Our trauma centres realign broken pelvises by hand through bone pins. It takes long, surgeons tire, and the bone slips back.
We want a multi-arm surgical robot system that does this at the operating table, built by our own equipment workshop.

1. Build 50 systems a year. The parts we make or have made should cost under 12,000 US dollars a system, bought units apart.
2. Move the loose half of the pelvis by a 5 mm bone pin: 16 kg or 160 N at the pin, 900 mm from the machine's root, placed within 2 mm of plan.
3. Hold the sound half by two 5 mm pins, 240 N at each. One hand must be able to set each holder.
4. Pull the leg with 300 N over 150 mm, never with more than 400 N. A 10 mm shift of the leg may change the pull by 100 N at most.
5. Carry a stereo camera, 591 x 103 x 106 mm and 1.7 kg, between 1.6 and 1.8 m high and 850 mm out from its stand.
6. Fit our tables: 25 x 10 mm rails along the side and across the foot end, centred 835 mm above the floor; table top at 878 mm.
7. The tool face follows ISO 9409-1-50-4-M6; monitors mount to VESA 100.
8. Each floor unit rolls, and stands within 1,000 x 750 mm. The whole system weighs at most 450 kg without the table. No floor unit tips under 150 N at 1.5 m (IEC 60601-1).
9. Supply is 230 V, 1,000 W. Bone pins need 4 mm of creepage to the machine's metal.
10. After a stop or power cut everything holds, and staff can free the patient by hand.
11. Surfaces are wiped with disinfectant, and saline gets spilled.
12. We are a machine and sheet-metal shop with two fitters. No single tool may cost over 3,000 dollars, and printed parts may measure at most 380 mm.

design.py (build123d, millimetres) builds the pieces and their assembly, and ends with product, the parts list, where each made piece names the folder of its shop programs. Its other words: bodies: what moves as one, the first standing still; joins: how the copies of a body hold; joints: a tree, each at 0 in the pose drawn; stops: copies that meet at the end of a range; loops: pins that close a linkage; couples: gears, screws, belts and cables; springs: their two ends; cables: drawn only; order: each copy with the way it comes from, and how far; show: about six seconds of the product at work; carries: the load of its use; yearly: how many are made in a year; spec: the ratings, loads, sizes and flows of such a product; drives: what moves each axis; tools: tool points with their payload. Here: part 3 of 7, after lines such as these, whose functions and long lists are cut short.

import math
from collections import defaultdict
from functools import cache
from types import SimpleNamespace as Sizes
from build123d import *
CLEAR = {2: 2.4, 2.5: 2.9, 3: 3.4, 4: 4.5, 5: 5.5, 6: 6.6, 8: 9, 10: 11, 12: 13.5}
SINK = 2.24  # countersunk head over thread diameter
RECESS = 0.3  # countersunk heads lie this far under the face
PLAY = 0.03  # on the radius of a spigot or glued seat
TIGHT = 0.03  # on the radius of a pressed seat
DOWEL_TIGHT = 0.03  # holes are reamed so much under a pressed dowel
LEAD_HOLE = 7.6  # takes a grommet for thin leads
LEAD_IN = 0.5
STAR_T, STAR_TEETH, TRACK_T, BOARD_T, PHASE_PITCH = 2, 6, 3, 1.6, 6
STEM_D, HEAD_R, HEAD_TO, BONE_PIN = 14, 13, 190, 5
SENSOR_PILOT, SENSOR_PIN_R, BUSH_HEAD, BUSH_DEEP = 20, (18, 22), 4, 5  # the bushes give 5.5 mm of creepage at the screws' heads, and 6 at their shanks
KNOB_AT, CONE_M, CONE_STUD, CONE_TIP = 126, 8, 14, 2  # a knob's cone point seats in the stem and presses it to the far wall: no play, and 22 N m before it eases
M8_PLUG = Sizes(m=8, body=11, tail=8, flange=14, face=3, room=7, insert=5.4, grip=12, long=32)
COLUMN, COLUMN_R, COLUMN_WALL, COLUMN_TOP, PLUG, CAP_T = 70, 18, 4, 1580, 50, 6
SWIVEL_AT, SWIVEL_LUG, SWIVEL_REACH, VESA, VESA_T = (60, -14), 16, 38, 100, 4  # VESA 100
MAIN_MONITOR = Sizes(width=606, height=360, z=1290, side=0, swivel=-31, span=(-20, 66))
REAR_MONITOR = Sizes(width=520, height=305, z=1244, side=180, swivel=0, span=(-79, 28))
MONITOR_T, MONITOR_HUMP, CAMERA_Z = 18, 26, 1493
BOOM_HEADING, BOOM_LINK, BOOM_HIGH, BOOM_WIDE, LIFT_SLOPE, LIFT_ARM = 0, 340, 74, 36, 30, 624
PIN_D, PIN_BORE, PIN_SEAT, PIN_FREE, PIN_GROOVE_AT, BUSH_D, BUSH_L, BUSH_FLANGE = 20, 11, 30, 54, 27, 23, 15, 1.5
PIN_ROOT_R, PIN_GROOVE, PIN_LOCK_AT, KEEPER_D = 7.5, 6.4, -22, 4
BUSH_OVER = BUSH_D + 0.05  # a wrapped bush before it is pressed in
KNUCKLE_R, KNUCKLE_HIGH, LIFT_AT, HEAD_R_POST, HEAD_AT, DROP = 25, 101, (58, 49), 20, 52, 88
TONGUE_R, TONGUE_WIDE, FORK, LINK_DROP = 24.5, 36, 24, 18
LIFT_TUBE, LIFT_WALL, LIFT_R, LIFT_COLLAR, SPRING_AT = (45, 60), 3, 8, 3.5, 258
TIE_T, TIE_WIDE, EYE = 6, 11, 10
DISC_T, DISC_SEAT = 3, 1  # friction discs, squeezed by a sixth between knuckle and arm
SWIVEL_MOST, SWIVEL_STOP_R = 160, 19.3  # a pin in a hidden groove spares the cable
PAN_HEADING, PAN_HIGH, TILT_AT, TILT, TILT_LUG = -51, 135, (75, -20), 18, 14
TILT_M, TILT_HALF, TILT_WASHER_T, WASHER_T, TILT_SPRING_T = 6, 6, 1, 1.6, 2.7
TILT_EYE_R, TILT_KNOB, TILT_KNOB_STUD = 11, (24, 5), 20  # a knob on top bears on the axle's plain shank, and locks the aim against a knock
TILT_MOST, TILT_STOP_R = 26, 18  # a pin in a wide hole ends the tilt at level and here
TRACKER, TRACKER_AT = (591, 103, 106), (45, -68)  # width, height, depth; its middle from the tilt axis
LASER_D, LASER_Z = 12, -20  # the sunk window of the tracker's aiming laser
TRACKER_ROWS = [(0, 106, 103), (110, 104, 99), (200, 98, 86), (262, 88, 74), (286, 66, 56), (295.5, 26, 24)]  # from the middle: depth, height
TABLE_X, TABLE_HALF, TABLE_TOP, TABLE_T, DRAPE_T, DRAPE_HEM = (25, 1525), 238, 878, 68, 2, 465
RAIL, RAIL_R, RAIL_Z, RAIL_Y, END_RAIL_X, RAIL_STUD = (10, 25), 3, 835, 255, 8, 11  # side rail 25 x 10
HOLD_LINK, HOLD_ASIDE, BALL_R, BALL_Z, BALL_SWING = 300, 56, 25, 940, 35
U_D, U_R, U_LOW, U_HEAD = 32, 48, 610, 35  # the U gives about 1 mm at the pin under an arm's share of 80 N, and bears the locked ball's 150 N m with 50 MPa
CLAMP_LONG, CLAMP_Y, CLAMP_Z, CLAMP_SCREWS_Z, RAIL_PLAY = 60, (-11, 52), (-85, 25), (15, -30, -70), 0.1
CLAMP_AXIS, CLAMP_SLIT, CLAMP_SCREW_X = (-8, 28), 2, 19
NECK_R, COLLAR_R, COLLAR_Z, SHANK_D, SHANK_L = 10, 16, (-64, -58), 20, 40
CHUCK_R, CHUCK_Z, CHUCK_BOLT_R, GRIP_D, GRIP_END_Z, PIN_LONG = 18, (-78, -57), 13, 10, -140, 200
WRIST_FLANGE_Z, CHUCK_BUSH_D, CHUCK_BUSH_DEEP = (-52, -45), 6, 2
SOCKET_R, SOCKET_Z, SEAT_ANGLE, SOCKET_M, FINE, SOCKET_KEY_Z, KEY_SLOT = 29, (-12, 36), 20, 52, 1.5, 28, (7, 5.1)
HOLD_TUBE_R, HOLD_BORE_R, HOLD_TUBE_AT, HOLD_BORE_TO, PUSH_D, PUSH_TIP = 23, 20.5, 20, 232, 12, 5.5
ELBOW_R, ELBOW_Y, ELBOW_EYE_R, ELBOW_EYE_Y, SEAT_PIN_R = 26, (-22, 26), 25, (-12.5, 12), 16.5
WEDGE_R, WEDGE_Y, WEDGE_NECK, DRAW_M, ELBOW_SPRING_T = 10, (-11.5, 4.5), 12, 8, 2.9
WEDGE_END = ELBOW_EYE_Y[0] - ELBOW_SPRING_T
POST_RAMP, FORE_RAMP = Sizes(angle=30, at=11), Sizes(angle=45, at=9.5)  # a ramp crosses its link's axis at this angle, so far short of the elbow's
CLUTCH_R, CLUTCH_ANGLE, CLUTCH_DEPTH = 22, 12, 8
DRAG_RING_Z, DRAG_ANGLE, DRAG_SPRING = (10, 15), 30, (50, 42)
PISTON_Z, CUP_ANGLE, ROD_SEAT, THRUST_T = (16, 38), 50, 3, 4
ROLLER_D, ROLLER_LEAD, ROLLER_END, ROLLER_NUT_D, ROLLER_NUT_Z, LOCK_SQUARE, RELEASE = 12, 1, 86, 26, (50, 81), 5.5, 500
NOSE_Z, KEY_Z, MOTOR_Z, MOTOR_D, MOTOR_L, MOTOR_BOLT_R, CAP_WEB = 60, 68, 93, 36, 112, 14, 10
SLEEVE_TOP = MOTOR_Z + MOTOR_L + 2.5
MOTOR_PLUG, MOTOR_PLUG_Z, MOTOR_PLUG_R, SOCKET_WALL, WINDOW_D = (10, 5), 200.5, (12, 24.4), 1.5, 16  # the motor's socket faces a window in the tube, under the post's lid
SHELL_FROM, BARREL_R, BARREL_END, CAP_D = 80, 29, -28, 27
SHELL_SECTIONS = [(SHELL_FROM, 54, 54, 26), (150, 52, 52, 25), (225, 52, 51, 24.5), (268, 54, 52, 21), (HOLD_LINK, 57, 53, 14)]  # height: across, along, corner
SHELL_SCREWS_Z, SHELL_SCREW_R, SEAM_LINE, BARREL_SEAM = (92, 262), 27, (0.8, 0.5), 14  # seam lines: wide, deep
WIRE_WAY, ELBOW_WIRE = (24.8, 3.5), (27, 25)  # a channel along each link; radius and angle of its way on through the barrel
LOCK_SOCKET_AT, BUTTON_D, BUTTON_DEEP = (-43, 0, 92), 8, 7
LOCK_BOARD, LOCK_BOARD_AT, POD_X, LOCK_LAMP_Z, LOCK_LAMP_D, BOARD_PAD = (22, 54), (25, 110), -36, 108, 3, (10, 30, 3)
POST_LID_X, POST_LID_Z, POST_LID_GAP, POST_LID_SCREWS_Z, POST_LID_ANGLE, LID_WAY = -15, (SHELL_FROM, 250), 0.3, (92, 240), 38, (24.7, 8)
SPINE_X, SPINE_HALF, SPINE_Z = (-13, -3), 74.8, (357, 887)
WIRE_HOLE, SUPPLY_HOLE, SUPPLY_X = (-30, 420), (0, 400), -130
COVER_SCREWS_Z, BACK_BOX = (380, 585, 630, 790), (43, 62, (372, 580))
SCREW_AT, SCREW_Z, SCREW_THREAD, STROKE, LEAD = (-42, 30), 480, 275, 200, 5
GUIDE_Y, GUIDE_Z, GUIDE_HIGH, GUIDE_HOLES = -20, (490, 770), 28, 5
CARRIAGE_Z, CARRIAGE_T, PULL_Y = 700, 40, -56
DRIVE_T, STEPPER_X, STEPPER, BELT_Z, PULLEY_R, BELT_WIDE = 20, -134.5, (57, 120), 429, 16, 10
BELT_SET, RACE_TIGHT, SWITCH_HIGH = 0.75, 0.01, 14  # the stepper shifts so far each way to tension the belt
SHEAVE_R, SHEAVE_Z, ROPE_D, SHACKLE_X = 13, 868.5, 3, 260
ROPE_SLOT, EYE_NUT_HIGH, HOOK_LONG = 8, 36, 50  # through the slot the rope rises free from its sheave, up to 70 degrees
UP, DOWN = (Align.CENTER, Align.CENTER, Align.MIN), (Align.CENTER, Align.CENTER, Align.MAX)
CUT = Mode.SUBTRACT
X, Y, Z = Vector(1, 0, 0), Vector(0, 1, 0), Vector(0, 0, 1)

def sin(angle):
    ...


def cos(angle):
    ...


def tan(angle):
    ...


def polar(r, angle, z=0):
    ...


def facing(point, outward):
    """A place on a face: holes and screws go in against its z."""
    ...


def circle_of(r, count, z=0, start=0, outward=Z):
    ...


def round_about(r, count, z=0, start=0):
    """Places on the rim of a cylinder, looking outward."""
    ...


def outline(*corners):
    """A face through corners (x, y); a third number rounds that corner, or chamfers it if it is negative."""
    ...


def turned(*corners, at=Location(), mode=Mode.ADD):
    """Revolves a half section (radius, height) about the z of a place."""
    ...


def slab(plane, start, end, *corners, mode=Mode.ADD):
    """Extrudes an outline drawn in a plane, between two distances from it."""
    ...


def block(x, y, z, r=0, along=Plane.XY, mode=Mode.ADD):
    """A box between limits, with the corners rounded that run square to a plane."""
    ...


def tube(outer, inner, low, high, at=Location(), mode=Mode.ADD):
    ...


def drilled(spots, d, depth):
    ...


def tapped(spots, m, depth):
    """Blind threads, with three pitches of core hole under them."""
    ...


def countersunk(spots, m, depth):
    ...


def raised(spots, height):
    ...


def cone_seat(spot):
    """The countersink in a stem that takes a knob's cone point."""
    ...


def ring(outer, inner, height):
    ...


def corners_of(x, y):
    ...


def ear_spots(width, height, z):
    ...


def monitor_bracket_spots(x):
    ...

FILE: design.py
def make_mouse():
    with BuildPart() as mouse:
        block((-55, 55), (-31, 31), (0, 40), 28)
        slab(Plane.XZ, -31, 31, (-56, 0), (56, 0), (56, 12), (-15, 36, 120), (-56, 22), mode=Mode.INTERSECT)
    return mouse.part


def make_monitor_bracket():
    back, (x, y) = COLUMN / 2, SWIVEL_AT
    with BuildPart() as bracket:
        block((back, back + 7), (y - 14, 16), (-52, 42))
        slab(Plane.XY, -SWIVEL_LUG - 16, -16, (back, 16), (back, y - 14), (x + 14, y - 14, 13), (x + 14, 16, 13))
        drilled(monitor_bracket_spots(back + 7), CLEAR[6], 7)
        drilled(monitor_bracket_spots(back + 1.5), 13.5, 1.5)
        drilled([Pos(x, y, -16)], 8, SWIVEL_LUG)
    return bracket.part


def swivel_spots(x):
    return [facing((x, y, 0), X) for y in (-12, 12)]


def make_swivel_block():
    with BuildPart() as swivel:
        slab(Plane.XY, -15, 15, (-12, -12, 11), (8, -12, 12), (SWIVEL_REACH - 12, -20), (SWIVEL_REACH, -20), (SWIVEL_REACH, 20), (SWIVEL_REACH - 12, 20), (8, 12, 12), (-12, 12, 11))
        drilled([Pos(0, 0, 15)], 8.4, 30)
        tapped(swivel_spots(SWIVEL_REACH), 5, 12)
    return swivel.part


def make_friction_washer():
    return ring(22, 8.4, 1)


def vesa_spots(x):
    return [facing((x, y, z), -X) for y, z in corners_of(VESA / 2, VESA / 2)]


def make_vesa_plate():
    with BuildPart() as plate:
        block((SWIVEL_REACH, SWIVEL_REACH + VESA_T), (-60, 60), (-60, 60), 10, Plane.YZ)
        drilled(vesa_spots(SWIVEL_REACH), CLEAR[4], VESA_T)
        countersunk(swivel_spots(SWIVEL_REACH + VESA_T), 5, VESA_T)
    return plate.part


MONITOR_BACK = SWIVEL_REACH + VESA_T
MONITOR_FACE = MONITOR_BACK + MONITOR_HUMP + MONITOR_T


def screen(m, room=0, mode=Mode.ADD):
    y, z = m.width / 2 - 4 + room, m.height / 2 - 4 + room
    block((MONITOR_FACE - 1, MONITOR_FACE), (-y, y), (12 - z, z), mode=mode)


def monitor(m):
    with BuildPart() as case:
        block((MONITOR_FACE - MONITOR_T, MONITOR_FACE), (-m.width / 2, m.width / 2), (-m.height / 2, m.height / 2), 4, Plane.YZ)
        extrude(Plane.YZ.offset(MONITOR_FACE - MONITOR_T) * outline(*[(y, z, 50) for y, z in corners_of(m.width / 3, m.height / 2.6)]), MONITOR_HUMP, dir=-X, taper=40)
        screen(m, 1.2, CUT)
        drilled(vesa_spots(MONITOR_BACK), 4, 10)
    return case.part


def make_main_monitor():
    return monitor(MAIN_MONITOR)


def make_rear_monitor():
    return monitor(REAR_MONITOR)


def make_main_screen():
    with BuildPart() as glass:
        screen(MAIN_MONITOR)
    return glass.part


def make_rear_screen():
    with BuildPart() as glass:
        screen(REAR_MONITOR)
    return glass.part


def make_room_camera():
    with BuildPart() as camera:
        turned((0, -COLUMN_WALL), (5, -COLUMN_WALL), (5, 0), (12, 0), (18, 8), (18, 30, 4), (8, 30), (8, 27), (0, 27))
    return camera.part


# ---- Boom
def pin_seat(at, through, r=0, sides=()):
    """The press fit of a swivel's pin, and from these sides the threads of the screws that lock it there."""
    drilled([at], PIN_D - 2 * TIGHT, PIN_SEAT)
    drilled([at], PIN_BORE + 1, through)
    for spot in pin_lock_spots(r, sides):
        drilled([at * spot], 4, r - PIN_D / 2 + 1)


def pin_lock_spots(r, sides):
    return [facing(side * r + Z * PIN_LOCK_AT, side) for side in sides]


def stop_groove(face):
    half = SWIVEL_MOST - 0.55
    with BuildSketch(face) as groove:
        SlotArc(Edge.make_circle(SWIVEL_STOP_R, start_angle=-half, end_angle=half), 5.4)
    extrude(groove.sketch, 4.5, dir=-face.z_dir, mode=CUT)


def pin_socket(mouth, r, side):
    """The bore for a swivel's two bushes, entered against the z of its mouth, and the thread of the screw that runs in the pin's groove."""
    drilled([mouth], BUSH_D, PIN_FREE)
    drilled([groove_spot(mouth, r, side)], 6, r - BUSH_D / 2 + 1)


def groove_spot(mouth, r, side):
    return facing((mouth * Pos(0, 0, BUSH_FLANGE - PIN_GROOVE_AT)).position + side * r, side)


def make_swivel_pin():
    r = PIN_D / 2
    with BuildPart() as pin:
        turned((PIN_BORE / 2, -PIN_SEAT), (r, -PIN_SEAT, -LEAD_IN), (r, PIN_FREE, -LEAD_IN), (PIN_BORE / 2, PIN_FREE))
        for z, wide in (PIN_GROOVE_AT, PIN_GROOVE), (PIN_LOCK_AT, 4.2):
            tube(r + 1, PIN_ROOT_R, z - wide / 2, z + wide / 2, mode=CUT)
    return pin.part


def make_boom_plug():
    with BuildPart() as plug:
        turned((0, -6), (4.4, -6, -LEAD_IN), (4.4, 0), (5.5, 0), (5.5, 4), (9, 4, 1), (9, 12, 2), (0, 12))
    return plug.part


def make_flanged_sleeve():
    with BuildPart() as bush:
        turned((PIN_D / 2 + PLAY, 0), (16, 0), (16, BUSH_FLANGE), (BUSH_OVER / 2, BUSH_FLANGE), (BUSH_OVER / 2, BUSH_L), (PIN_D / 2 + PLAY, BUSH_L))
    return bush.part


def make_plain_sleeve():
    return ring(BUSH_OVER, PIN_D + 2 * PLAY, BUSH_L)


UNDERSIDE = facing((0, 0, 0), -Z)
LINK_PLUG = facing((2 - KNUCKLE_R, 0, PIN_FREE + 6), -X)
LINK_STOPS = facing((SWIVEL_STOP_R, 0, 0), -Z), Pos(BOOM_LINK - SWIVEL_STOP_R, 0, BOOM_HIGH)


def make_boom_link():
    with BuildPart() as link:
        with BuildSketch():
            with Locations((0, 0), (BOOM_LINK, 0)):
                Circle(KNUCKLE_R - 2)
            Rectangle(BOOM_LINK, BOOM_WIDE, align=(Align.MIN, Align.CENTER))
        extrude(amount=BOOM_HIGH)
        fillet(link.edges().filter_by(Axis.Z).filter_by(lambda e: abs(abs(e.center().Y) - BOOM_WIDE / 2) < 0.01), 10)
        block((32, BOOM_LINK - 30), (-13, 13), (0, BOOM_HIGH - 9), 8.5, mode=CUT)  # cable channel
        block((BOOM_LINK - 60, BOOM_LINK + 12), (-13, 13), (0, 30), 8.5, mode=CUT)
        pin_socket(UNDERSIDE, KNUCKLE_R - 2, -Y)
        drilled([UNDERSIDE], 14, BOOM_HIGH - 8)
        drilled([LINK_PLUG], 9, 60)
        pin_seat(Pos(BOOM_LINK, 0, BOOM_HIGH), BOOM_HIGH, KNUCKLE_R - 2, [-Y])
        drilled([facing((BOOM_LINK, 2 - KNUCKLE_R, 8), -Y)], 4.5, 12)  # for a cable tie
        drilled(LINK_STOPS, 5 - DOWEL_TIGHT, 10.5)
    return link.part


def post_plan(x, r, way, half, reach):
    """Trims a knuckle to its plan: a round-cornered post at x, and toward one side a narrower part."""
    side = [(-r, r, r - 7), (r - 9, r, 12), (r + 2, half, 12), (reach, half)] if half > r / 2 else [(-r, r, r - 7), (r, r, 5), (r, half, 8.5), (reach, half)]
    corners = [(x + way * u, v, *rest) for u, v, *rest in side]
    slab(Plane.XY, -200, 200, *corners, *[(u, -v, *rest) for u, v, *rest in corners[::-1]], mode=Mode.INTERSECT)


def tongue(x, z, neck, post, r, *post_side):
    """A knuckle: its post as seen from the side, the round tongue at (x, z), the neck between two heights, and the fork for tie rod and gas spring."""
    way = math.copysign(1, x - post)
    with BuildSketch(Plane.XZ) as side:
        add(outline(*post_side))
        add(outline((post, z + neck[0]), (x, z + neck[0]), (x, z + neck[1]), (post, z + neck[1])))
        with Locations((x, z)):
            Circle(TONGUE_R)
        fillet([v for v in side.vertices() if min(abs(v.Y - z - h) for h in neck) < 0.01 and 0 < way * (v.X - post) < abs(x - post) - 1], 4.2)
    extrude(side.sketch, r, both=True)
    post_plan(post, r, way, TONGUE_WIDE / 2, abs(x - post) + 30)
    block((x - way * 16, x + way * 40), (-FORK / 2, FORK / 2), (z - 40, z + 40), 8.5, mode=CUT)
    drilled([facing((x, TONGUE_WIDE / 2, z), Y)], 8 - DOWEL_TIGHT, TONGUE_WIDE)
    drilled([facing((x, side * TONGUE_WIDE / 2, z), Y * side) for side in (-1, 1)], 22.2, DISC_SEAT)
    drilled([facing((x, TONGUE_WIDE / 2, z - LINK_DROP), Y)], 6 - DOWEL_TIGHT, TONGUE_WIDE)


def make_lift_knuckle():
    with BuildPart() as knuckle:
        tongue(*LIFT_AT, (-22, 10), 0, KNUCKLE_R, (-KNUCKLE_R, 0), (KNUCKLE_R, 0), (KNUCKLE_R, KNUCKLE_HIGH, 8), (-KNUCKLE_R, KNUCKLE_HIGH, 5))
        pin_socket(UNDERSIDE, KNUCKLE_R, -X)
        stop_groove(Plane((0, 0, 0), x_dir=-X, z_dir=-Z))
        drilled([UNDERSIDE], 14, PIN_FREE + 14)
        drilled([facing((LIFT_AT[0], 0, LIFT_AT[1] + 12), X)], 9, LIFT_AT[0])
    return knuckle.part


def make_head_knuckle():
    with BuildPart() as knuckle:
        near, far = HEAD_AT - HEAD_R_POST, HEAD_AT + HEAD_R_POST
        tongue(0, 0, (-10, 20), HEAD_AT, HEAD_R_POST, (near, -DROP), (far, -DROP), (far, 20, 12), (near + HEAD_R_POST, 20), (near, 0))
        pin_seat(Pos(HEAD_AT, 0, -DROP) * Rot(180, 0, 0), DROP + 14, HEAD_R_POST, [-Y, Y])
        drilled([facing((0, 0, 10), -X)], 8, HEAD_AT)
    return knuckle.part


def on_lift(x, z=0):
    return facing((x, LIFT_TUBE[0] / 2, z), Y)


COLLAR_SCREW = facing((SPRING_AT, LIFT_TUBE[0] / 2 + LIFT_COLLAR, -16), Y)
LINK_PIN_HOLE = (LIFT_ARM - LINK_DROP * sin(LIFT_SLOPE), -LINK_DROP * cos(LIFT_SLOPE))


def lift_section(low, high, grow=0, mode=Mode.ADD):
    y, z = LIFT_TUBE[0] / 2 + grow, LIFT_TUBE[1] / 2 + grow
    block((low, high), (-y, y), (-z, z), LIFT_R + grow, Plane.YZ, mode)


def make_lift_arm():
    end = LIFT_TUBE[1] / 2
    with BuildPart() as arm_tube:
        lift_section(-end, LIFT_ARM + end)
        lift_section(-end, LIFT_ARM + end, -LIFT_WALL, CUT)
        block((-end, LIFT_ARM + end), (-50, 50), (-end - 0.5, end + 0.5), end, Plane.XZ, Mode.INTERSECT)
        drilled([on_lift(0), on_lift(LIFT_ARM)], 8.05, LIFT_TUBE[0])
        drilled([on_lift(SPRING_AT)], 6 - DOWEL_TIGHT, LIFT_TUBE[0])
        drilled([on_lift(*LINK_PIN_HOLE)], 7, LIFT_TUBE[0])  # the tie rod's pin is driven in and out here
        block((SPRING_AT - 6, SPRING_AT + 6), (-50, 50), (end - LIFT_R, end), mode=CUT)  # window to the strut's eye, under the collar
        drilled([COLLAR_SCREW * Pos(0, 0, -LIFT_COLLAR)], 3, LIFT_WALL + 0.5)
    return arm_tube.part


def make_lift_collar():
    with BuildPart() as collar:
        lift_section(-8, 8, LIFT_COLLAR)
        chamfer(collar.edges().filter_by(Axis.X, reverse=True), 1.5)
        lift_section(-8, 8, 0.2, CUT)
        countersunk([Pos(-SPRING_AT, 0, 0) * COLLAR_SCREW], 3, LIFT_COLLAR)
    return collar.part


def make_tie_rod():
    with BuildPart() as rod:
        with BuildSketch():
            with Locations((LIFT_ARM / 2, 0)):
                SlotCenterToCenter(LIFT_ARM, TIE_WIDE)
        extrude(amount=TIE_T)
        drilled([Pos(0, 0, TIE_T), Pos(LIFT_ARM, 0, TIE_T)], 6.05, TIE_T)
    return rod.part


def make_spacer(length):
    return ring(9, 6.1, length)


def make_brake_disc():
    return ring(22, 8.2, DISC_T)


SPRING_SPAN = Vector(SPRING_AT * cos(LIFT_SLOPE), 0, SPRING_AT * sin(LIFT_SLOPE) + LINK_DROP)


def make_spring_rod():
    with BuildPart() as rod:
        tube(6.5, 0, -EYE / 2, EYE / 2, facing((0, 0, 0), Y))
        tube(4.5, 0, 4, 150, facing((0, 0, 0), X))
        drilled([facing((0, EYE / 2, 0), Y)], 6.1, EYE)
    return rod.part


def make_spring_tube():
    end = SPRING_SPAN.length
    with BuildPart() as barrel:
        tube(6.5, 0, -EYE / 2, EYE / 2, facing((end, 0, 0), Y))
        turned((4.55, 110), (11, 110, 2), (11, end - 16, 3), (4.5, end - 16), (4.5, end - 4), (0, end - 4), (0, 200), (4.55, 200), at=facing((0, 0, 0), X))
        drilled([facing((end, EYE / 2, 0), Y)], 6.1, EYE)
    return barrel.part


PAN_MOUTH = Location()
PAN_KEEPER = facing((PIN_ROOT_R + KEEPER_D / 2 + 0.05, HEAD_R_POST, BUSH_FLANGE - PIN_GROOVE_AT - (PIN_GROOVE - KEEPER_D) / 2), Y)  # the head hangs on this pin, across the groove

def make_pan_block():
    x, z = TILT_AT
    with BuildPart() as pan:
        r, eye = HEAD_R_POST, TILT_EYE_R
        slab(Plane.XZ, -r, r, (-r, 0), (-r, -PAN_HIGH), (r, -PAN_HIGH), (r, z - eye, 6.5), (x + eye, z - eye, eye - 0.5), (x + eye, z + eye, eye - 0.5), (r, z + eye, 6.5), (r, 0))
        post_plan(0, r, 1, TILT_HALF, x + 20)
        pin_socket(PAN_MOUTH, HEAD_R_POST, -X)
        drilled([PAN_KEEPER], KEEPER_D - DOWEL_TIGHT, 2 * HEAD_R_POST)
        drilled([PAN_MOUTH], 14, PIN_FREE + 26)
        drilled([facing((HEAD_R_POST, 0, -PIN_FREE - 18), X)], 9, HEAD_R_POST)
        drilled([facing((x, TILT_HALF, z), Y)], TILT_M + 0.4, 2 * TILT_HALF)
        drilled([Pos(x, 0, z + eye)], TILT_M, 2 * eye)
        drilled([facing((x - TILT_STOP_R, TILT_HALF, z), Y)], 4 - DOWEL_TIGHT, 2 * TILT_HALF)
        tapped([facing((0, 0, -PAN_HIGH), -Z)], 10, 18)
    return pan.part


def make_aiming_handle():
    with BuildPart() as handle:
        turned((0, -15), (5, -15, -1), (5, -3), (4, -3), (4, 0), (11, 0, -1), (12.5, 108, 5), (0, 108))
    return handle.part


TRACKER_TOP = TRACKER_AT[1] + TRACKER[1] / 2


def tracker_spots(z):
    return [Pos(x, y, z) for x in (28, 58) for y in (-26, 26)]


def make_tilt_bracket():
    with BuildPart() as bracket:
        slab(Plane.XY, TRACKER_TOP, TRACKER_TOP + 4, (0, 7), (18, 7, 5.5), (18, -33, 6), (68, -33, 6), (68, 33, 6), (18, 33, 6), (18, 6 + TILT_LUG, 5.5), (0, 6 + TILT_LUG))
        slab(Plane.XZ, -6 - TILT_LUG, -7, (46, TRACKER_TOP), (46, TRACKER_TOP + 8), (10, 11, 10), (-29, 11, 8), (-29, TRACKER_TOP, 8))
        drilled(tracker_spots(TRACKER_TOP + 4), CLEAR[4], 4)
        drilled([facing((0, 7, 0), -Y)], TILT_M, TILT_LUG)
        drilled([Rot(0, -TILT_MOST / 2, 0) * facing((-TILT_STOP_R, 7, 0), -Y)], round(4 + 4 * TILT_STOP_R * sin(TILT_MOST / 4), 1), TILT_LUG)
    return bracket.part


def make_tilt_washer():
    return ring(20, 6.4, TILT_WASHER_T)


def make_tilt_knob():
    r, high = TILT_KNOB[0] / 2, TILT_KNOB[1]
    with BuildPart() as knob:
        turned((0, -TILT_KNOB_STUD), (TILT_M / 2, -TILT_KNOB_STUD, -1), (TILT_M / 2, 0), (r, 0, -0.5), (r, high, -0.5), (0, high))
    return knob.part


def make_wide_washer():
    return ring(18, 6.4, WASHER_T)


def make_tilt_spring():
    return ring(18, 6.2, TILT_SPRING_T)


@cache
def tracker_parts():
    """The stereo camera's case, its two dark windows and its grey face."""
    rows = [(-y, d, h) for y, d, h in TRACKER_ROWS[:0:-1]] + TRACKER_ROWS
    with BuildPart() as skin:
        for y, depth, height in rows:
            with BuildSketch(Plane.XZ.offset(y)):
                RectangleRounded(depth, height, 0.36 * height)
        loft(ruled=True)
    with BuildPart() as window:
        slab(Plane.YZ, 8, 80, (186, -36, 12), (300, -26, 8), (300, 18, 8), (186, 24, 12), (174, -5, 30))
    with BuildPart() as face:
        with BuildSketch(Plane.YZ.offset(30)):
            with Locations((0, -6)):
                Ellipse(166, 35)
        extrude(amount=50)
    cuts = [window.part, mirror(window.part, Plane.XZ), face.part]
    with BuildPart() as case:
        add(skin.part)
        add(cuts, mode=CUT)
        block((-30, 25), (-34, 34), (40, TRACKER[1] / 2), 4)
        drilled([Pos(-TRACKER_AT[0], 0, 0) * spot for spot in tracker_spots(TRACKER[1] / 2)], 4, 8)
    return case.part, *[skin.part & cut for cut in cuts]


def make_tracker_case():
    return tracker_parts()[0]


def make_tracker_left_window():
    return tracker_parts()[1]


def make_tracker_right_window():
    return tracker_parts()[2]


def make_tracker_face():
    plain = tracker_parts()[3]
    with BuildPart() as face:
        add(plain)
        drilled([facing((TRACKER[2] / 2 + 1, 0, LASER_Z), X)], LASER_D, 5)
    return face.part


# ---- Table
def rail_section(plane, start, end, grow=0, mode=Mode.ADD):
    slab(plane, start, end, *[(y, z, RAIL_R + grow) for y, z in corners_of(RAIL[0] / 2 + grow, RAIL[1] / 2 + grow)], mode=mode)


def make_operating_table():
    with BuildPart() as table:
        block((630, 1356), (-230, 230), (60, 145), 40)
        block((680, 1320), (-190, 190), (0, 60), 40)
        slab(Plane.XZ, -175, 175, (985, 145), (1356, 145), (1356, 215), (1050, 215, 30))
        block((1100, 1316), (-130, 130), (145, TABLE_TOP - TABLE_T), 8)
        block(TABLE_X, (-TABLE_HALF, TABLE_HALF), (TABLE_TOP - TABLE_T, TABLE_TOP), 20)
        rail_section(Plane.YZ.shift_origin((0, RAIL_Y, RAIL_Z)), 150, 1420)
        rail_section(Plane((END_RAIL_X, 0, RAIL_Z), x_dir=X, z_dir=-Y), -200, 0)
        for x in 200, 780, 1370:
            tube(RAIL_STUD / 2, 0, -20, 0, facing((x, RAIL_Y, RAIL_Z), Y))
        for y in -185, -15:
            tube(RAIL_STUD / 2, 0, -20, 0, facing((END_RAIL_X, y, RAIL_Z), -X))
    return table.part


def make_drape():
    side, folds = -TABLE_HALF - 1, 9
    with BuildPart() as drape:
        for z, wave in (DRAPE_HEM, 11), (TABLE_TOP, 1):
            hem = [(TABLE_X[0] - 14 + (TABLE_X[1] - TABLE_X[0] + 14) * k / (2 * folds), side - wave * (k % 2) * (1 + k % 3) / 2 - wave / 2) for k in range(2 * folds + 1)]
            with BuildSketch(Plane.XY.offset(z)):
                with BuildLine():
                    inner, outer = Spline(*hem), Spline(*[(x, y - DRAPE_T) for x, y in hem])
                    Line(inner @ 0, outer @ 0)
                    Line(inner @ 1, outer @ 1)
                make_face()
        loft()
        block((TABLE_X[0] - 2, TABLE_X[1]), (side - 5, TABLE_HALF), (TABLE_TOP, TABLE_TOP + DRAPE_T))
        block((TABLE_X[0] - 2 - DRAPE_T, TABLE_X[0] - 1.5), (10, TABLE_HALF), (TABLE_TOP - TABLE_T, TABLE_TOP + DRAPE_T))
    return drape.part


# ---- Holding arms
def rail_jaw(plane, start, end):
    """The slot that slides along a table rail, open toward the rail's studs. Its corners are broached, so that any 25 x 10 rail enters."""
    slab(plane, start, end, *[(y, z, 0.3) for y, z in corners_of(RAIL[0] / 2 + RAIL_PLAY, RAIL[1] / 2 + RAIL_PLAY)], mode=CUT)
    slab(plane, start, end, (0, -6.5), (0, 6.5), (-20, 6.5), (-20, -6.5), mode=CUT)


def clamp_spots(y, *heights):
    return [facing((CLAMP_SCREW_X, y, z), Y) for z in heights or CLAMP_SCREWS_Z]


def make_rail_clamp():
    """A long slit clamp for the U base, drawn shut by three screws; the knob between them bears on the rail."""
    (x, y), (near, far), (low, high) = CLAMP_AXIS, CLAMP_Y, CLAMP_Z
    with BuildPart() as clamp:
        slab(Plane.YZ, -CLAMP_LONG / 2, CLAMP_LONG / 2, (near, high, 4), (near, -high, 4), (6, low, 4), (far, low, 4), (far, high, 4))
        rail_jaw(Plane.YZ, -CLAMP_LONG, CLAMP_LONG)
        drilled([Pos(x, y, high)], U_D + 0.1, high - low)
        block((x, CLAMP_LONG), (y - CLAMP_SLIT / 2, y + CLAMP_SLIT / 2), CLAMP_Z, mode=CUT)
        drilled(clamp_spots(far) + clamp_spots(far, 0), CLEAR[8], far - y)
        tapped(clamp_spots(y - CLAMP_SLIT / 2), 8, 13)
        drilled(clamp_spots(y, 0), 8, y)
    return clamp.part


U_TOP = BALL_Z + COLLAR_Z[0]
COLLAR_PIN = facing((0, U_D / 2, COLLAR_Z[0] - SHANK_L + 12), Y)


def make_u_base():
    with BuildPart() as u:
        with BuildLine(Plane.XZ) as path:
            Line((0, RAIL_Z + U_HEAD), (0, U_LOW + U_R))
            ThreePointArc((0, U_LOW + U_R), (U_R, U_LOW), (2 * U_R, U_LOW + U_R))
            Line((2 * U_R, U_LOW + U_R), (2 * U_R, U_TOP))
        with BuildSketch(Plane.XY.offset(RAIL_Z + U_HEAD)):
            Circle(U_D / 2)
        sweep(path=path.line)
        tapped([Pos(0, 0, RAIL_Z + U_HEAD)], 8, 18)
        drilled([Pos(2 * U_R, 0, U_TOP)], SHANK_D, SHANK_L + 2)
        drilled([Pos(2 * U_R, 0, BALL_Z) * COLLAR_PIN], 8, U_D)
    return u.part


def make_stop_washer():
    return ring(40, 8.4, 2)


def ball_on(neck, *stem):
    """A ball at the origin on a neck, and below it the given half section."""
    foot = -math.sqrt(BALL_R ** 2 - neck ** 2)
    with BuildSketch(Plane.XZ) as half:
        Circle(BALL_R)
        split(bisect_by=Plane.YZ, keep=Keep.TOP)
        add(outline((0, foot), (neck, foot), *stem))
    revolve(half.sketch, Axis.Z)


GRIP_SEAT = facing((STEM_D / 2 - PLAY, 0, sum(CHUCK_Z) / 2), X)


def make_base_ball():
    (low, high), shank = COLLAR_Z, SHANK_D / 2 + DOWEL_TIGHT / 2
    with BuildPart() as stud:
        ball_on(NECK_R, (NECK_R, high + 6), (COLLAR_R, high), (COLLAR_R, low), (shank, low), (shank, low - SHANK_L, -1), (0, low - SHANK_L))
        drilled([COLLAR_PIN], 8, U_D)
    return stud.part


def chuck_spots(z):
    return circle_of(CHUCK_BOLT_R, 4, z, 45, -Z)


def make_wrist_ball():
    low, high = WRIST_FLANGE_Z
    root = high + CHUCK_R - NECK_R
    with BuildPart() as stud:
        ball_on(NECK_R, (NECK_R, root), (CHUCK_R, high), (CHUCK_R, low, -LEAD_IN), (0, low))
        drilled(chuck_spots(low), 4, root - low)
        drilled(chuck_spots(low), CHUCK_BUSH_D + 0.1, CHUCK_BUSH_DEEP + 0.5)
    return stud.part


def make_wrist_insulator():
    with BuildPart() as disc:
        tube(CHUCK_R, 0, CHUCK_Z[1], WRIST_FLANGE_Z[0])
        drilled(chuck_spots(CHUCK_Z[1]), CHUCK_BUSH_D + 0.1, WRIST_FLANGE_Z[0] - CHUCK_Z[1])
    return disc.part


def make_wrist_chuck():
    low, high = CHUCK_Z
    with BuildPart() as chuck:
        turned((STEM_D / 2, low, -LEAD_IN), (CHUCK_R, low, -LEAD_IN), (CHUCK_R, high, -LEAD_IN), (STEM_D / 2, high))
        drilled(chuck_spots(low), CHUCK_BUSH_D + 0.1, high - low)
        drilled([facing((CHUCK_R, 0, GRIP_SEAT.position.Z), X)], CONE_M, CHUCK_R)
    return chuck.part


CHUCK_BUSH_L = WRIST_FLANGE_Z[0] + CHUCK_BUSH_DEEP - CHUCK_Z[0]


def make_chuck_bush():
    """It reaches through the insulator into the ball's flange, and so clocks the chuck."""
    with BuildPart() as bush:
        turned((2.05, BUSH_HEAD), (4.5, BUSH_HEAD), (4.5, 0), (CHUCK_BUSH_D / 2, 0), (CHUCK_BUSH_D / 2, -CHUCK_BUSH_L, -0.3), (2.05, -CHUCK_BUSH_L))
    return bush.part


PIN_HOLE = facing((0, GRIP_D / 2, GRIP_END_Z + 14), Y)


def make_pin_grip():
    stem, low, top = STEM_D / 2 - PLAY, CHUCK_Z[0] - 2, CHUCK_Z[1] - 1
    with BuildPart() as grip:
        turned((0, GRIP_END_Z), (GRIP_D / 2, GRIP_END_Z, -1), (GRIP_D / 2, low - 6), (stem, low), (stem, top, -LEAD_IN), (0, top))
        drilled([PIN_HOLE], BONE_PIN + 0.1, GRIP_D)
        cone_seat(GRIP_SEAT)
        drilled([facing((0, 0, GRIP_END_Z), -Z)], 5, 13)
    return grip.part


def make_bone_pin():
    with BuildPart() as pin:
        turned((0, -PIN_LONG), (BONE_PIN / 2, 5 - PIN_LONG), (BONE_PIN / 2, 0), (0, 0))
    return pin.part


def seat_radius(z):
    """Of the cone in which the ball wedges."""
    return (BALL_R + z * sin(SEAT_ANGLE)) / cos(SEAT_ANGLE)


def socket_key_spots(r):
    return round_about(r, 2, SOCKET_KEY_Z, 90)


def make_ball_socket():
    (low, high), core = SOCKET_Z, (SOCKET_M - FINE) / 2
    with BuildPart() as cup:
        turned((seat_radius(low), low), (SOCKET_R - 4, low), (SOCKET_R, low + 10), (SOCKET_R, high, -LEAD_IN), (SOCKET_M / 2, high), (SOCKET_M / 2, HOLD_TUBE_AT - 5),
               (core, HOLD_TUBE_AT - 5), (core, (core * cos(SEAT_ANGLE) - BALL_R) / sin(SEAT_ANGLE)))
        for side in -1, 1:  # slots take the key screws wherever the thread stops
            with BuildSketch(Plane((0, side * SOCKET_R, SOCKET_KEY_Z), x_dir=Z, z_dir=Y * side)) as slot:
                SlotOverall(*KEY_SLOT)
            extrude(slot.sketch, -5, mode=CUT)
    return cup.part


KEY_SPOT = facing((HOLD_TUBE_R, 0, KEY_Z), X)
CAP_TOP = SLEEVE_TOP - 2 + CAP_WEB + ROD_SEAT
ELBOW_AXIS = Plane((0, 0, HOLD_LINK), x_dir=-X, z_dir=-Y).location


def shell_spots(r):
    return [facing((r, 0, z), X) for z in SHELL_SCREWS_Z]


def post_lid_spots(r):
    return [facing(polar(r, angle, z), polar(1, angle)) for angle in (180 - POST_LID_ANGLE, 180 + POST_LID_ANGLE) for z in POST_LID_SCREWS_Z]


def seat_pin_spots(z):
    return circle_of(SEAT_PIN_R, 4, z, 45)


def make_holder_tube():
    """A link in one piece: the tube, and at its end the eye of the elbow."""
    top, thread_end, elbow, (outer, inner), step = HOLD_LINK + ELBOW_EYE_R, SOCKET_Z[1] + 2, Plane(ELBOW_AXIS), ELBOW_EYE_Y, ELBOW_R + 0.5
    with BuildPart() as pipe:
        turned((HOLD_BORE_R, HOLD_TUBE_AT, -LEAD_IN), (SOCKET_M / 2, HOLD_TUBE_AT, -1), (SOCKET_M / 2, thread_end), (HOLD_TUBE_R, thread_end + 3), (HOLD_TUBE_R, top),
               (PUSH_D / 2 + 0.05, top), (PUSH_D / 2 + 0.05, HOLD_BORE_TO), (HOLD_BORE_R, HOLD_BORE_TO))
        with BuildSketch(elbow):
            Rectangle(80, 40, align=(Align.CENTER, Align.MAX))
            Circle(ELBOW_EYE_R, mode=CUT)
        extrude(amount=step, both=True, mode=CUT)
        for low, high in (-step, outer), (inner, step):
            slab(elbow, low, high, *corners_of(step, step), mode=CUT)
        drilled([ELBOW_AXIS * Pos(0, 0, inner)], 2 * WEDGE_R + 0.05, inner - outer)
        drilled([ELBOW_AXIS * spot for spot in seat_pin_spots(inner)], 6 - DOWEL_TIGHT, 11)
        drilled(socket_key_spots(SOCKET_M / 2), 5, 7)
        drilled([KEY_SPOT], 7, 4)
        drilled([facing((-HOLD_TUBE_R, 0, MOTOR_PLUG_Z), -X)], WINDOW_D, 6)
        tapped(shell_spots(HOLD_TUBE_R) + post_lid_spots(HOLD_TUBE_R), 3, 4)
    return pipe.part


def clutch_radius(y):
    return CLUTCH_R - (ELBOW_Y[1] - y) * tan(CLUTCH_ANGLE)


def make_clutch_seat():
    """Along z, the elbow's axis; four pins hold it on the eye."""
    low, high, hole = ELBOW_EYE_Y[1], ELBOW_Y[1], CLEAR[DRAW_M] / 2
    with BuildPart() as seat:
        turned((hole, low), (ELBOW_R, low, -LEAD_IN), (ELBOW_R, high, -LEAD_IN), (CLUTCH_R, high), (clutch_radius(high - CLUTCH_DEPTH), high - CLUTCH_DEPTH), (hole, high - CLUTCH_DEPTH))
        drilled(seat_pin_spots(high), 6.05, high - low)
    return seat.part


def make_clutch_ring():
    half, tip = HOLD_ASIDE / 2 - ELBOW_Y[1], CLUTCH_DEPTH - 1
    with BuildPart() as clutch:
        turned((WEDGE_R, -half - tip), (clutch_radius(ELBOW_Y[1] - tip), -half - tip), (CLUTCH_R, -half), (CLUTCH_R, half), (clutch_radius(ELBOW_Y[1] - tip), half + tip), (WEDGE_R, half + tip))
    return clutch.part


def draw_wedge(ramp):
    low, high = WEDGE_Y
    with BuildPart() as wedge:
        turned((DRAW_M / 2 + 0.1, WEDGE_END), (WEDGE_NECK / 2, WEDGE_END, -0.3), (WEDGE_NECK / 2, low, 0.6), (WEDGE_R, low, -0.3), (WEDGE_R, high), (DRAW_M / 2 + 0.1, high))
        split(bisect_by=Plane((0, ramp.at, 0), z_dir=Y * sin(ramp.angle) + Z * cos(ramp.angle)), keep=Keep.BOTTOM)
    return wedge.part


def make_post_wedge():
    return draw_wedge(POST_RAMP)


def make_draw_wedge():
    return draw_wedge(FORE_RAMP)


def push_rod(foot, ramp):
    with BuildPart() as rod:
        turned((0, foot), (PUSH_D / 2, foot, -LEAD_IN), (PUSH_D / 2, HOLD_LINK - PUSH_TIP), (0, HOLD_LINK - PUSH_TIP))
        split(bisect_by=Plane((0, 0, HOLD_LINK - ramp.at), z_dir=Y * cos(ramp.angle) + Z * sin(ramp.angle)), keep=Keep.BOTTOM)
    return rod.part


def make_short_push_rod():
    return push_rod(CAP_TOP - ROD_SEAT, POST_RAMP)


def make_long_push_rod():
    return push_rod(PISTON_Z[1] - ROD_SEAT, FORE_RAMP)


def make_ball_piston():
    low, high = PISTON_Z
    cup = lambda z: (BALL_R - z * sin(CUP_ANGLE)) / cos(CUP_ANGLE)
    with BuildPart() as piston:
        turned((0, BALL_R + 1), (cup(BALL_R + 1), BALL_R + 1), (cup(low + 0.5), low + 0.5), (cup(low + 0.5), low), (HOLD_BORE_R - 0.05, low), (HOLD_BORE_R - 0.05, high, -LEAD_IN),
               (PUSH_D / 2 + 0.1, high), (PUSH_D / 2 + 0.1, high - ROD_SEAT), (0, high - ROD_SEAT))
    return piston.part


def make_drag_ring():
    """Lies just below the piston, and is pressed on the ball by a wave spring under the tube's end."""
    (low, high), bore, rim = DRAG_RING_Z, HOLD_BORE_R + 0.3, (SOCKET_M - FINE) / 2 - 0.15
    with BuildPart() as shoe:
        turned((bore, high), (bore, (BALL_R - bore * cos(DRAG_ANGLE)) / sin(DRAG_ANGLE)), ((BALL_R - low * sin(DRAG_ANGLE)) / cos(DRAG_ANGLE), low), (rim, low, -0.3), (rim, high))
    return shoe.part


def make_drag_spring():
    return ring(*DRAG_SPRING, HOLD_TUBE_AT - DRAG_RING_Z[1])


def make_wrist_spring():
    return ring(DRAG_SPRING[0], DRAG_SPRING[1] + 1, HOLD_TUBE_AT - DRAG_RING_Z[1])


def make_elbow_spring():
    return ring(25, WEDGE_NECK + 0.2, ELBOW_SPRING_T)


def make_draw_washer():
    return ring(16, 8.4, WASHER_T)


def make_thrust_bearing():
    return ring(ROLLER_NUT_D, ROLLER_D + 0.1, THRUST_T)


ROLLER_AT = PISTON_Z[1] + THRUST_T + 6


def make_roller_screw():
    r, pilot, collar = ROLLER_D / 2, PISTON_Z[1] - ROD_SEAT + 0.5, PISTON_Z[1] + THRUST_T
    with BuildPart() as screw:
        turned((0, pilot), (r, pilot, -LEAD_IN), (r, collar), (ROLLER_NUT_D / 2, collar), (ROLLER_NUT_D / 2, ROLLER_AT), (r, ROLLER_AT), (r, ROLLER_END, -LEAD_IN), (0, ROLLER_END))
        with BuildSketch(Plane.XY.offset(ROLLER_END)):
            Rectangle(LOCK_SQUARE + 0.1, LOCK_SQUARE + 0.1)
        extrude(amount=-14, mode=CUT)
    return screw.part


def make_roller_nut():
    with BuildPart() as nut:
        tube(ROLLER_NUT_D / 2, ROLLER_D / 2, *ROLLER_NUT_Z)
        block((ROLLER_NUT_D / 2 - 2.5, ROLLER_NUT_D), (-2.05, 2.05), (KEY_Z - 8, KEY_Z + 8), 2, Plane.YZ, CUT)  # keyway
    return nut.part


def motor_spots(z):
    return circle_of(MOTOR_BOLT_R, 2, z, 90, -Z)


def make_lock_nose():
    """Takes the roller nut; it floats in the tube, so that the lock presses both ways."""
    seat, hole = ROLLER_NUT_D / 2 + PLAY, ROLLER_D / 2 + 0.5
    with BuildPart() as nose:
        turned((seat, NOSE_Z, -LEAD_IN), (HOLD_BORE_R - 0.05, NOSE_Z, -LEAD_IN), (HOLD_BORE_R - 0.05, MOTOR_Z, -0.3), (11.05, MOTOR_Z), (11.05, MOTOR_Z - 3), (hole, MOTOR_Z - 3),
               (hole, ROLLER_NUT_Z[1]), (seat, ROLLER_NUT_Z[1]))
        drilled(circle_of(MOTOR_BOLT_R, 2, MOTOR_Z, 90), 3.2, 5)  # for the studs that take the motor's torque
        drilled([KEY_SPOT], 4, 12)
    return nose.part


def plug_room(inner, outer, grow=0, above=0, mode=Mode.ADD):
    """The motor plug's section, between two distances from the link's axis."""
    y, z = MOTOR_PLUG[0] / 2 + grow, MOTOR_PLUG[1] / 2 + grow
    block((-outer, -inner), (-y, y), (MOTOR_PLUG_Z - z, MOTOR_PLUG_Z + z + above), mode=mode)


def make_motor_plug():
    """It reaches out through the window, so that no wire lies on the tube's edge."""
    with BuildPart() as plug:
        plug_room(*MOTOR_PLUG_R, TIGHT)
        tube(MOTOR_PLUG_R[1], 0, MOTOR_Z, SLEEVE_TOP, mode=Mode.INTERSECT)
    return plug.part


def make_motor_sleeve():
    with BuildPart() as sleeve:
        tube(HOLD_BORE_R - 0.05, MOTOR_D / 2 + 0.2, MOTOR_Z, SLEEVE_TOP)
        plug_room(0, HOLD_TUBE_R, SOCKET_WALL + 0.25, 10, CUT)
    return sleeve.part


def make_sleeve_cap():
    z, floor = SLEEVE_TOP, CAP_TOP - ROD_SEAT
    with BuildPart() as cap:
        turned((0, z - 2), (MOTOR_D / 2 + 0.15, z - 2), (MOTOR_D / 2 + 0.15, z), (HOLD_BORE_R - 0.05, z), (HOLD_BORE_R - 0.05, CAP_TOP, -LEAD_IN), (PUSH_D / 2 + 0.1, CAP_TOP), (PUSH_D / 2 + 0.1, floor), (0, floor))
    return cap.part


def make_lock_motor():
    with BuildPart() as motor:
        turned((4.1, MOTOR_Z - 2.5), (11, MOTOR_Z - 2.5), (11, MOTOR_Z), (MOTOR_D / 2, MOTOR_Z), (MOTOR_D / 2, MOTOR_Z + MOTOR_L, -1), (0, MOTOR_Z + MOTOR_L), (0, MOTOR_Z + 12), (4.1, MOTOR_Z + 12))
        drilled(motor_spots(MOTOR_Z), 3, 7)
        plug_room(0, MOTOR_D / 2 + 1, SOCKET_WALL)
        plug_room(*MOTOR_PLUG_R, mode=CUT)
    return motor.part


def make_lock_shaft():
    with BuildPart() as shaft:
        tube(4.05, 0, ROLLER_END + 2.5, MOTOR_Z + 10)
        with BuildSketch(Plane.XY.offset(ROLLER_END - 10)):
            Rectangle(LOCK_SQUARE, LOCK_SQUARE)
        extrude(amount=15)
    return shaft.part


def shell_skin(inset=0):
    """A sleeve that swells into the elbow's barrel."""
    with BuildPart() as skin:
        for z, across, along, r in SHELL_SECTIONS:
            with BuildSketch(Plane.XY.offset(z)):
                RectangleRounded(across - 2 * inset, along - 2 * inset, r - inset)
        loft()
        turned((0, BARREL_END + inset), (BARREL_R - inset, BARREL_END + inset, 12 - inset), (BARREL_R - inset, HOLD_ASIDE / 2 - 0.5, 1), (0, HOLD_ASIDE / 2 - 0.5), at=ELBOW_AXIS)
    return skin.part


def elbow_wire(y, r=ELBOW_WIRE[0], angle=ELBOW_WIRE[1]):
    """A point in a link's barrel, so far from the elbow's axis and below its -x side."""
    return -r * cos(angle), y, HOLD_LINK - r * sin(angle)


@cache
def link_shell():
    """The cover of a link, with its seam lines and the channel for the release button's lead."""
    seam, (wide, deep), (floor, half) = HOLD_ASIDE / 2 - 0.5, SEAM_LINE, WIRE_WAY
    with BuildPart() as lines:
        slab(Plane.YZ, -40, 40, (-BARREL_SEAM, HOLD_LINK + 40), (-BARREL_SEAM, HOLD_LINK - 20), (30, 140), (30 + wide, 140), (wide - BARREL_SEAM, HOLD_LINK - 20), (wide - BARREL_SEAM, HOLD_LINK + 40))
        tube(40, 0, SHELL_FROM + 26, SHELL_FROM + 26 + wide)
        add(shell_skin(deep), mode=CUT)
    with BuildPart() as shell:
        add(shell_skin())
        add(lines.part, mode=CUT)
        turned((0, BARREL_END - 1), (CAP_D / 2, BARREL_END - 1), (CAP_D / 2, ELBOW_Y[0] - 0.3), (ELBOW_R - 3.8, ELBOW_Y[0] - 0.3), (ELBOW_R + 0.3, ELBOW_Y[0] + 3.8), (ELBOW_R + 0.3, seam + 1), (0, seam + 1), at=ELBOW_AXIS, mode=CUT)
        tube(HOLD_TUBE_R + 0.3, 0, 0, HOLD_LINK - 11, mode=CUT)
        block((-floor, -20), (-half, half), (SHELL_FROM, HOLD_LINK - 8), mode=CUT)
        drilled([facing(elbow_wire(-seam, ELBOW_WIRE[0] - 0.4), -Y)], 2.4, seam)
        countersunk(shell_spots(SHELL_SCREW_R), 3, 5)
        drilled(raised(shell_spots(SHELL_SCREW_R), 2), SINK * 3 + 2 * RECESS, 2)
    return shell.part


def make_fore_shell():
    return link_shell()


LOCK_SOCKET = facing(LOCK_SOCKET_AT, -X)
LOCK_LAMP = facing((POD_X, 0, LOCK_LAMP_Z), -X)


@cache
def post_cover():
    """The post's cover with the pod for the lock board, which a foam pad presses on two ledges in the lid."""
    (x, z), half, (floor, way) = LOCK_BOARD_AT, LOCK_BOARD[0] / 2, LID_WAY
    sill, top = (z + side * (LOCK_BOARD[1] / 2 + 0.3) for side in (-1, 1))
    with BuildPart() as channel:
        tube(floor, 0, sill, POST_LID_Z[1])
        block((POD_X, 0), (-way, way), POST_LID_Z, mode=Mode.INTERSECT)
    with BuildPart() as pod:
        slab(Plane.XZ, -half - 2, half + 2, (-22, SHELL_FROM), (POD_X, SHELL_FROM), (POD_X, top + 2, 10), (-22, top + 24))
        tube(8.5, 0, -8, 0, LOCK_SOCKET)
        tube(HOLD_TUBE_R + 1, 0, 0, HOLD_LINK, mode=CUT)
    with BuildPart() as shell:
        add([link_shell(), pod.part])
        block((-x - 8.5, -15), (1 - half, half - 1), (sill, top), mode=CUT)
        block((-x - BOARD_T, -15), (-half - 0.2, half + 0.2), (sill, top), mode=CUT)
        add(channel.part, mode=CUT)
        slab(Plane.XZ, -way, way, (-20, top), (-x - 7, top), (-20, top + 20), mode=CUT)
        drilled([LOCK_SOCKET], M8_PLUG.body + 0.3, 11)
        drilled([LOCK_LAMP], LOCK_LAMP_D + 0.2, 4)
        countersunk(post_lid_spots(SHELL_SCREW_R), 3, 5)
        drilled(raised(post_lid_spots(SHELL_SCREW_R), 2), SINK * 3 + 2 * RECESS, 2)
    return shell.part


def post_lid_room(gap, mode):
    block((-60, POST_LID_X), (-40, 40), (0, POST_LID_Z[1] - gap), mode=mode)


def make_post_shell():
    with BuildPart() as shell:
        add(post_cover())
        post_lid_room(0, CUT)
    return shell.part


def make_post_lid():
    with BuildPart() as lid:
        add(post_cover())
        post_lid_room(POST_LID_GAP, Mode.INTERSECT)
    return lid.part


def make_board_pad():
    with BuildPart() as pad:
        Box(*BOARD_PAD, align=DOWN)
    return pad.part


def make_light_pipe():
    with BuildPart() as pipe:
        turned((0, -7.5), (LOCK_LAMP_D / 2, -7.5), (LOCK_LAMP_D / 2, 0), (2.2, 0), (2.2, 1, 0.6), (0, 1))
    return pipe.part


def make_lock_board():
    with BuildPart() as board:
        block((-LOCK_BOARD[0] / 2, LOCK_BOARD[0] / 2), (-LOCK_BOARD[1] / 2, LOCK_BOARD[1] / 2), (0, BOARD_T), 1)
    return board.part


def bulb_room():
    """What a bulb leaves free: the stud's cone, the socket, to which it is bonded, the tube, and the way to the socket's key screws."""
    low, high = SOCKET_Z
    turned((0, -90), (112, -90), (SOCKET_R - 3.5, low - 0.3), (SOCKET_R + 0.3, low + 9.5), (SOCKET_R + 0.3, 10), (SOCKET_R + 0.15, 11), (SOCKET_R + 0.15, high), (SOCKET_R + 0.3, high + 1), (SOCKET_R + 0.3, SHELL_FROM + 1), (0, SHELL_FROM + 1), mode=CUT)
    drilled(socket_key_spots(60), 6.6, 35)


def seam_line(r, z):
    tube(r + 3, r - SEAM_LINE[1], z, z + SEAM_LINE[0], mode=CUT)


RELEASE_BUTTONS = {"Wrist bulb": facing((-31.3, 0, 58), -X), "Handle bulb": facing((-54, 11, 38), Y)}


def make_release_button():
    with BuildPart() as button:
        turned((0, -BUTTON_DEEP), (BUTTON_D / 2, -BUTTON_DEEP), (BUTTON_D / 2, 0), (5.5, 0), (5.5, 1.5, 0.5), (3.5, 1.5), (3.5, 3, 0.8), (0, 3))
    return button.part


def make_base_bulb():
    with BuildPart() as bulb:
        turned((0, -14), (27, -14), (36, 12, 60), (36, SHELL_FROM - 0.3, 7), (0, SHELL_FROM - 0.3))
        seam_line(36, 66)
        bulb_room()
    return bulb.part


def make_wrist_bulb():
    with BuildPart() as bulb:
        turned((0, -14), (27, -14), (34, 14, 70), (31, SHELL_FROM - 0.3, 1), (0, SHELL_FROM - 0.3))
        seam_line(32.7, 42)
        drilled([RELEASE_BUTTONS["Wrist bulb"] * Pos(0, 0, 2)], 11.6, 2)
        drilled([RELEASE_BUTTONS["Wrist bulb"]], BUTTON_D + 0.3, BUTTON_DEEP)
        bulb_room()
    return bulb.part


def make_handle_bulb():
    with BuildPart() as bulb:
        turned((0, 20), (36, 20), (32, SHELL_FROM - 0.3, 1), (0, SHELL_FROM - 0.3))
        with Locations((0, 0, 12)):
            Sphere(53)
        seam_line(53, 12)
        slab(Plane.XZ, -11, 11, (-40, 52), (-66, 42, 16), (-96, -30, 5), (-82, -36, 5), (-56, 26, 6), (-40, 30))  # the handle, with the release button under the thumb
        drilled([RELEASE_BUTTONS["Handle bulb"]], BUTTON_D + 0.3, 13)
        drilled([facing((-54, 0, 40), -X)], 3, 30)
        bulb_room()
    return bulb.part


def make_elbow_cap():
    """Snaps in over the draw bolt, which a key can slacken to free the arm without power."""
    r, catch = CAP_D / 2, ELBOW_Y[0] - BARREL_END + 0.8
    with BuildPart() as cap:
        turned((0, 0), (r + 1, 0, 0.6), (r + 1, 1), (r - 0.1, 1), (r - 0.1, catch), (r + 0.35, catch), (r + 0.35, catch + 0.5), (r - 0.2, catch + 2), (r - 1.1, catch + 2), (r - 1.1, 1.5), (0, 1.5))
    return cap.part


# ---- Traction unit
def on_spine(y, z):
    return facing((SPINE_X[0], y, z), -X)


def behind_spine(y, z):
    return facing((SPINE_X[1], y, z), X)


GUIDE_SPOTS = [(GUIDE_Y, GUIDE_Z[0] + 20 + 60 * k) for k in range(GUIDE_HOLES)]
DRIVE_SPOTS = [(SCREW_AT[1] + y, SCREW_Z - DRIVE_T / 2) for y in (-24, 24)]
TOP_BLOCK_Z = SCREW_Z + SCREW_THREAD
TOP_SPOTS = [(SCREW_AT[1] + y, TOP_BLOCK_Z + 7) for y in (-18, 18)]
SHEAVE_SPOTS = [(PULL_Y + 14, SHEAVE_Z + z) for z in (-9, 9)]
HOOK_SPOTS = [(y, RAIL_Z + z) for y in (-15, 15) for z in (-22, 22)]
SWITCH_SPOTS = [(GUIDE_Y + 22, CARRIAGE_Z - STROKE - 5), (GUIDE_Y + 22, CARRIAGE_Z + CARRIAGE_T + 5)]  # the guide block's flank passes at 1 mm
DRIVER, DRIVER_Z = (86, 56, 22), 520
BOX_SPOTS = [(y, z) for y in (-54, 54) for z in (BACK_BOX[2][0] + 12,)] + [(0, BACK_BOX[2][1] - 12)]
ROPE_Z = SHEAVE_Z + SHEAVE_R


def cover_spots(half, heights):
    return [facing((sum(SPINE_X) / 2, side * half, z), Y * side) for side in (-1, 1) for z in heights]


def driver_place():
    return Plane((SPINE_X[1], 0, DRIVER_Z), x_dir=Y, z_dir=X).location


def make_traction_spine():
    thick = SPINE_X[1] - SPINE_X[0]
    with BuildPart() as spine:
        block(SPINE_X, (-SPINE_HALF, SPINE_HALF), SPINE_Z, 14, Plane.YZ)
        drilled([on_spine(*at) for at in GUIDE_SPOTS + BOX_SPOTS] + [driver_place() * spot for spot in ear_spots(*DRIVER[:2], 0)], 4, thick)
        drilled([on_spine(*at) for at in SWITCH_SPOTS], 3, thick)
        drilled([on_spine(*at) for at in HOOK_SPOTS], CLEAR[5], thick)
        countersunk([behind_spine(*at) for at in DRIVE_SPOTS + TOP_SPOTS + SHEAVE_SPOTS], 5, thick)
        block(SPINE_X, (PULL_Y - ROPE_SLOT / 2 - 1, PULL_Y + ROPE_SLOT / 2 + 1), (ROPE_Z - 7, SPINE_Z[1] + 10), 4, Plane.YZ, CUT)
        drilled([on_spine(*WIRE_HOLE)], 14, thick)
        drilled([on_spine(*SUPPLY_HOLE)], LEAD_HOLE, thick)
        tapped(cover_spots(SPINE_HALF, COVER_SCREWS_Z), 3, 8)
    return spine.part


def stepper_spots(z):
    return [Pos(STEPPER_X + x, SCREW_AT[1] + y, z) * Rot(180, 0, 0) for x, y in corners_of(18, 18)]

def make_drive_block():
    x, y = SCREW_AT
    with BuildPart() as mount:
        block((STEPPER_X - 30, SPINE_X[0]), (y - 32, y + 32), (SCREW_Z - DRIVE_T, SCREW_Z), 3)
        drilled([Pos(x, y, SCREW_Z)], 28 - RACE_TIGHT, 16)  # two 6001 bearings
        drilled([Pos(x, y, SCREW_Z)], 23, DRIVE_T)
        drilled([Pos(STEPPER_X, y, SCREW_Z)], 36 + 2 * BELT_SET, DRIVE_T)
        drilled(stepper_spots(SCREW_Z - DRIVE_T), 4 + 2 * BELT_SET, DRIVE_T)
        tapped([behind_spine(*at) * Pos(0, 0, SPINE_X[0] - SPINE_X[1]) for at in DRIVE_SPOTS], 5, 12)
    return mount.part
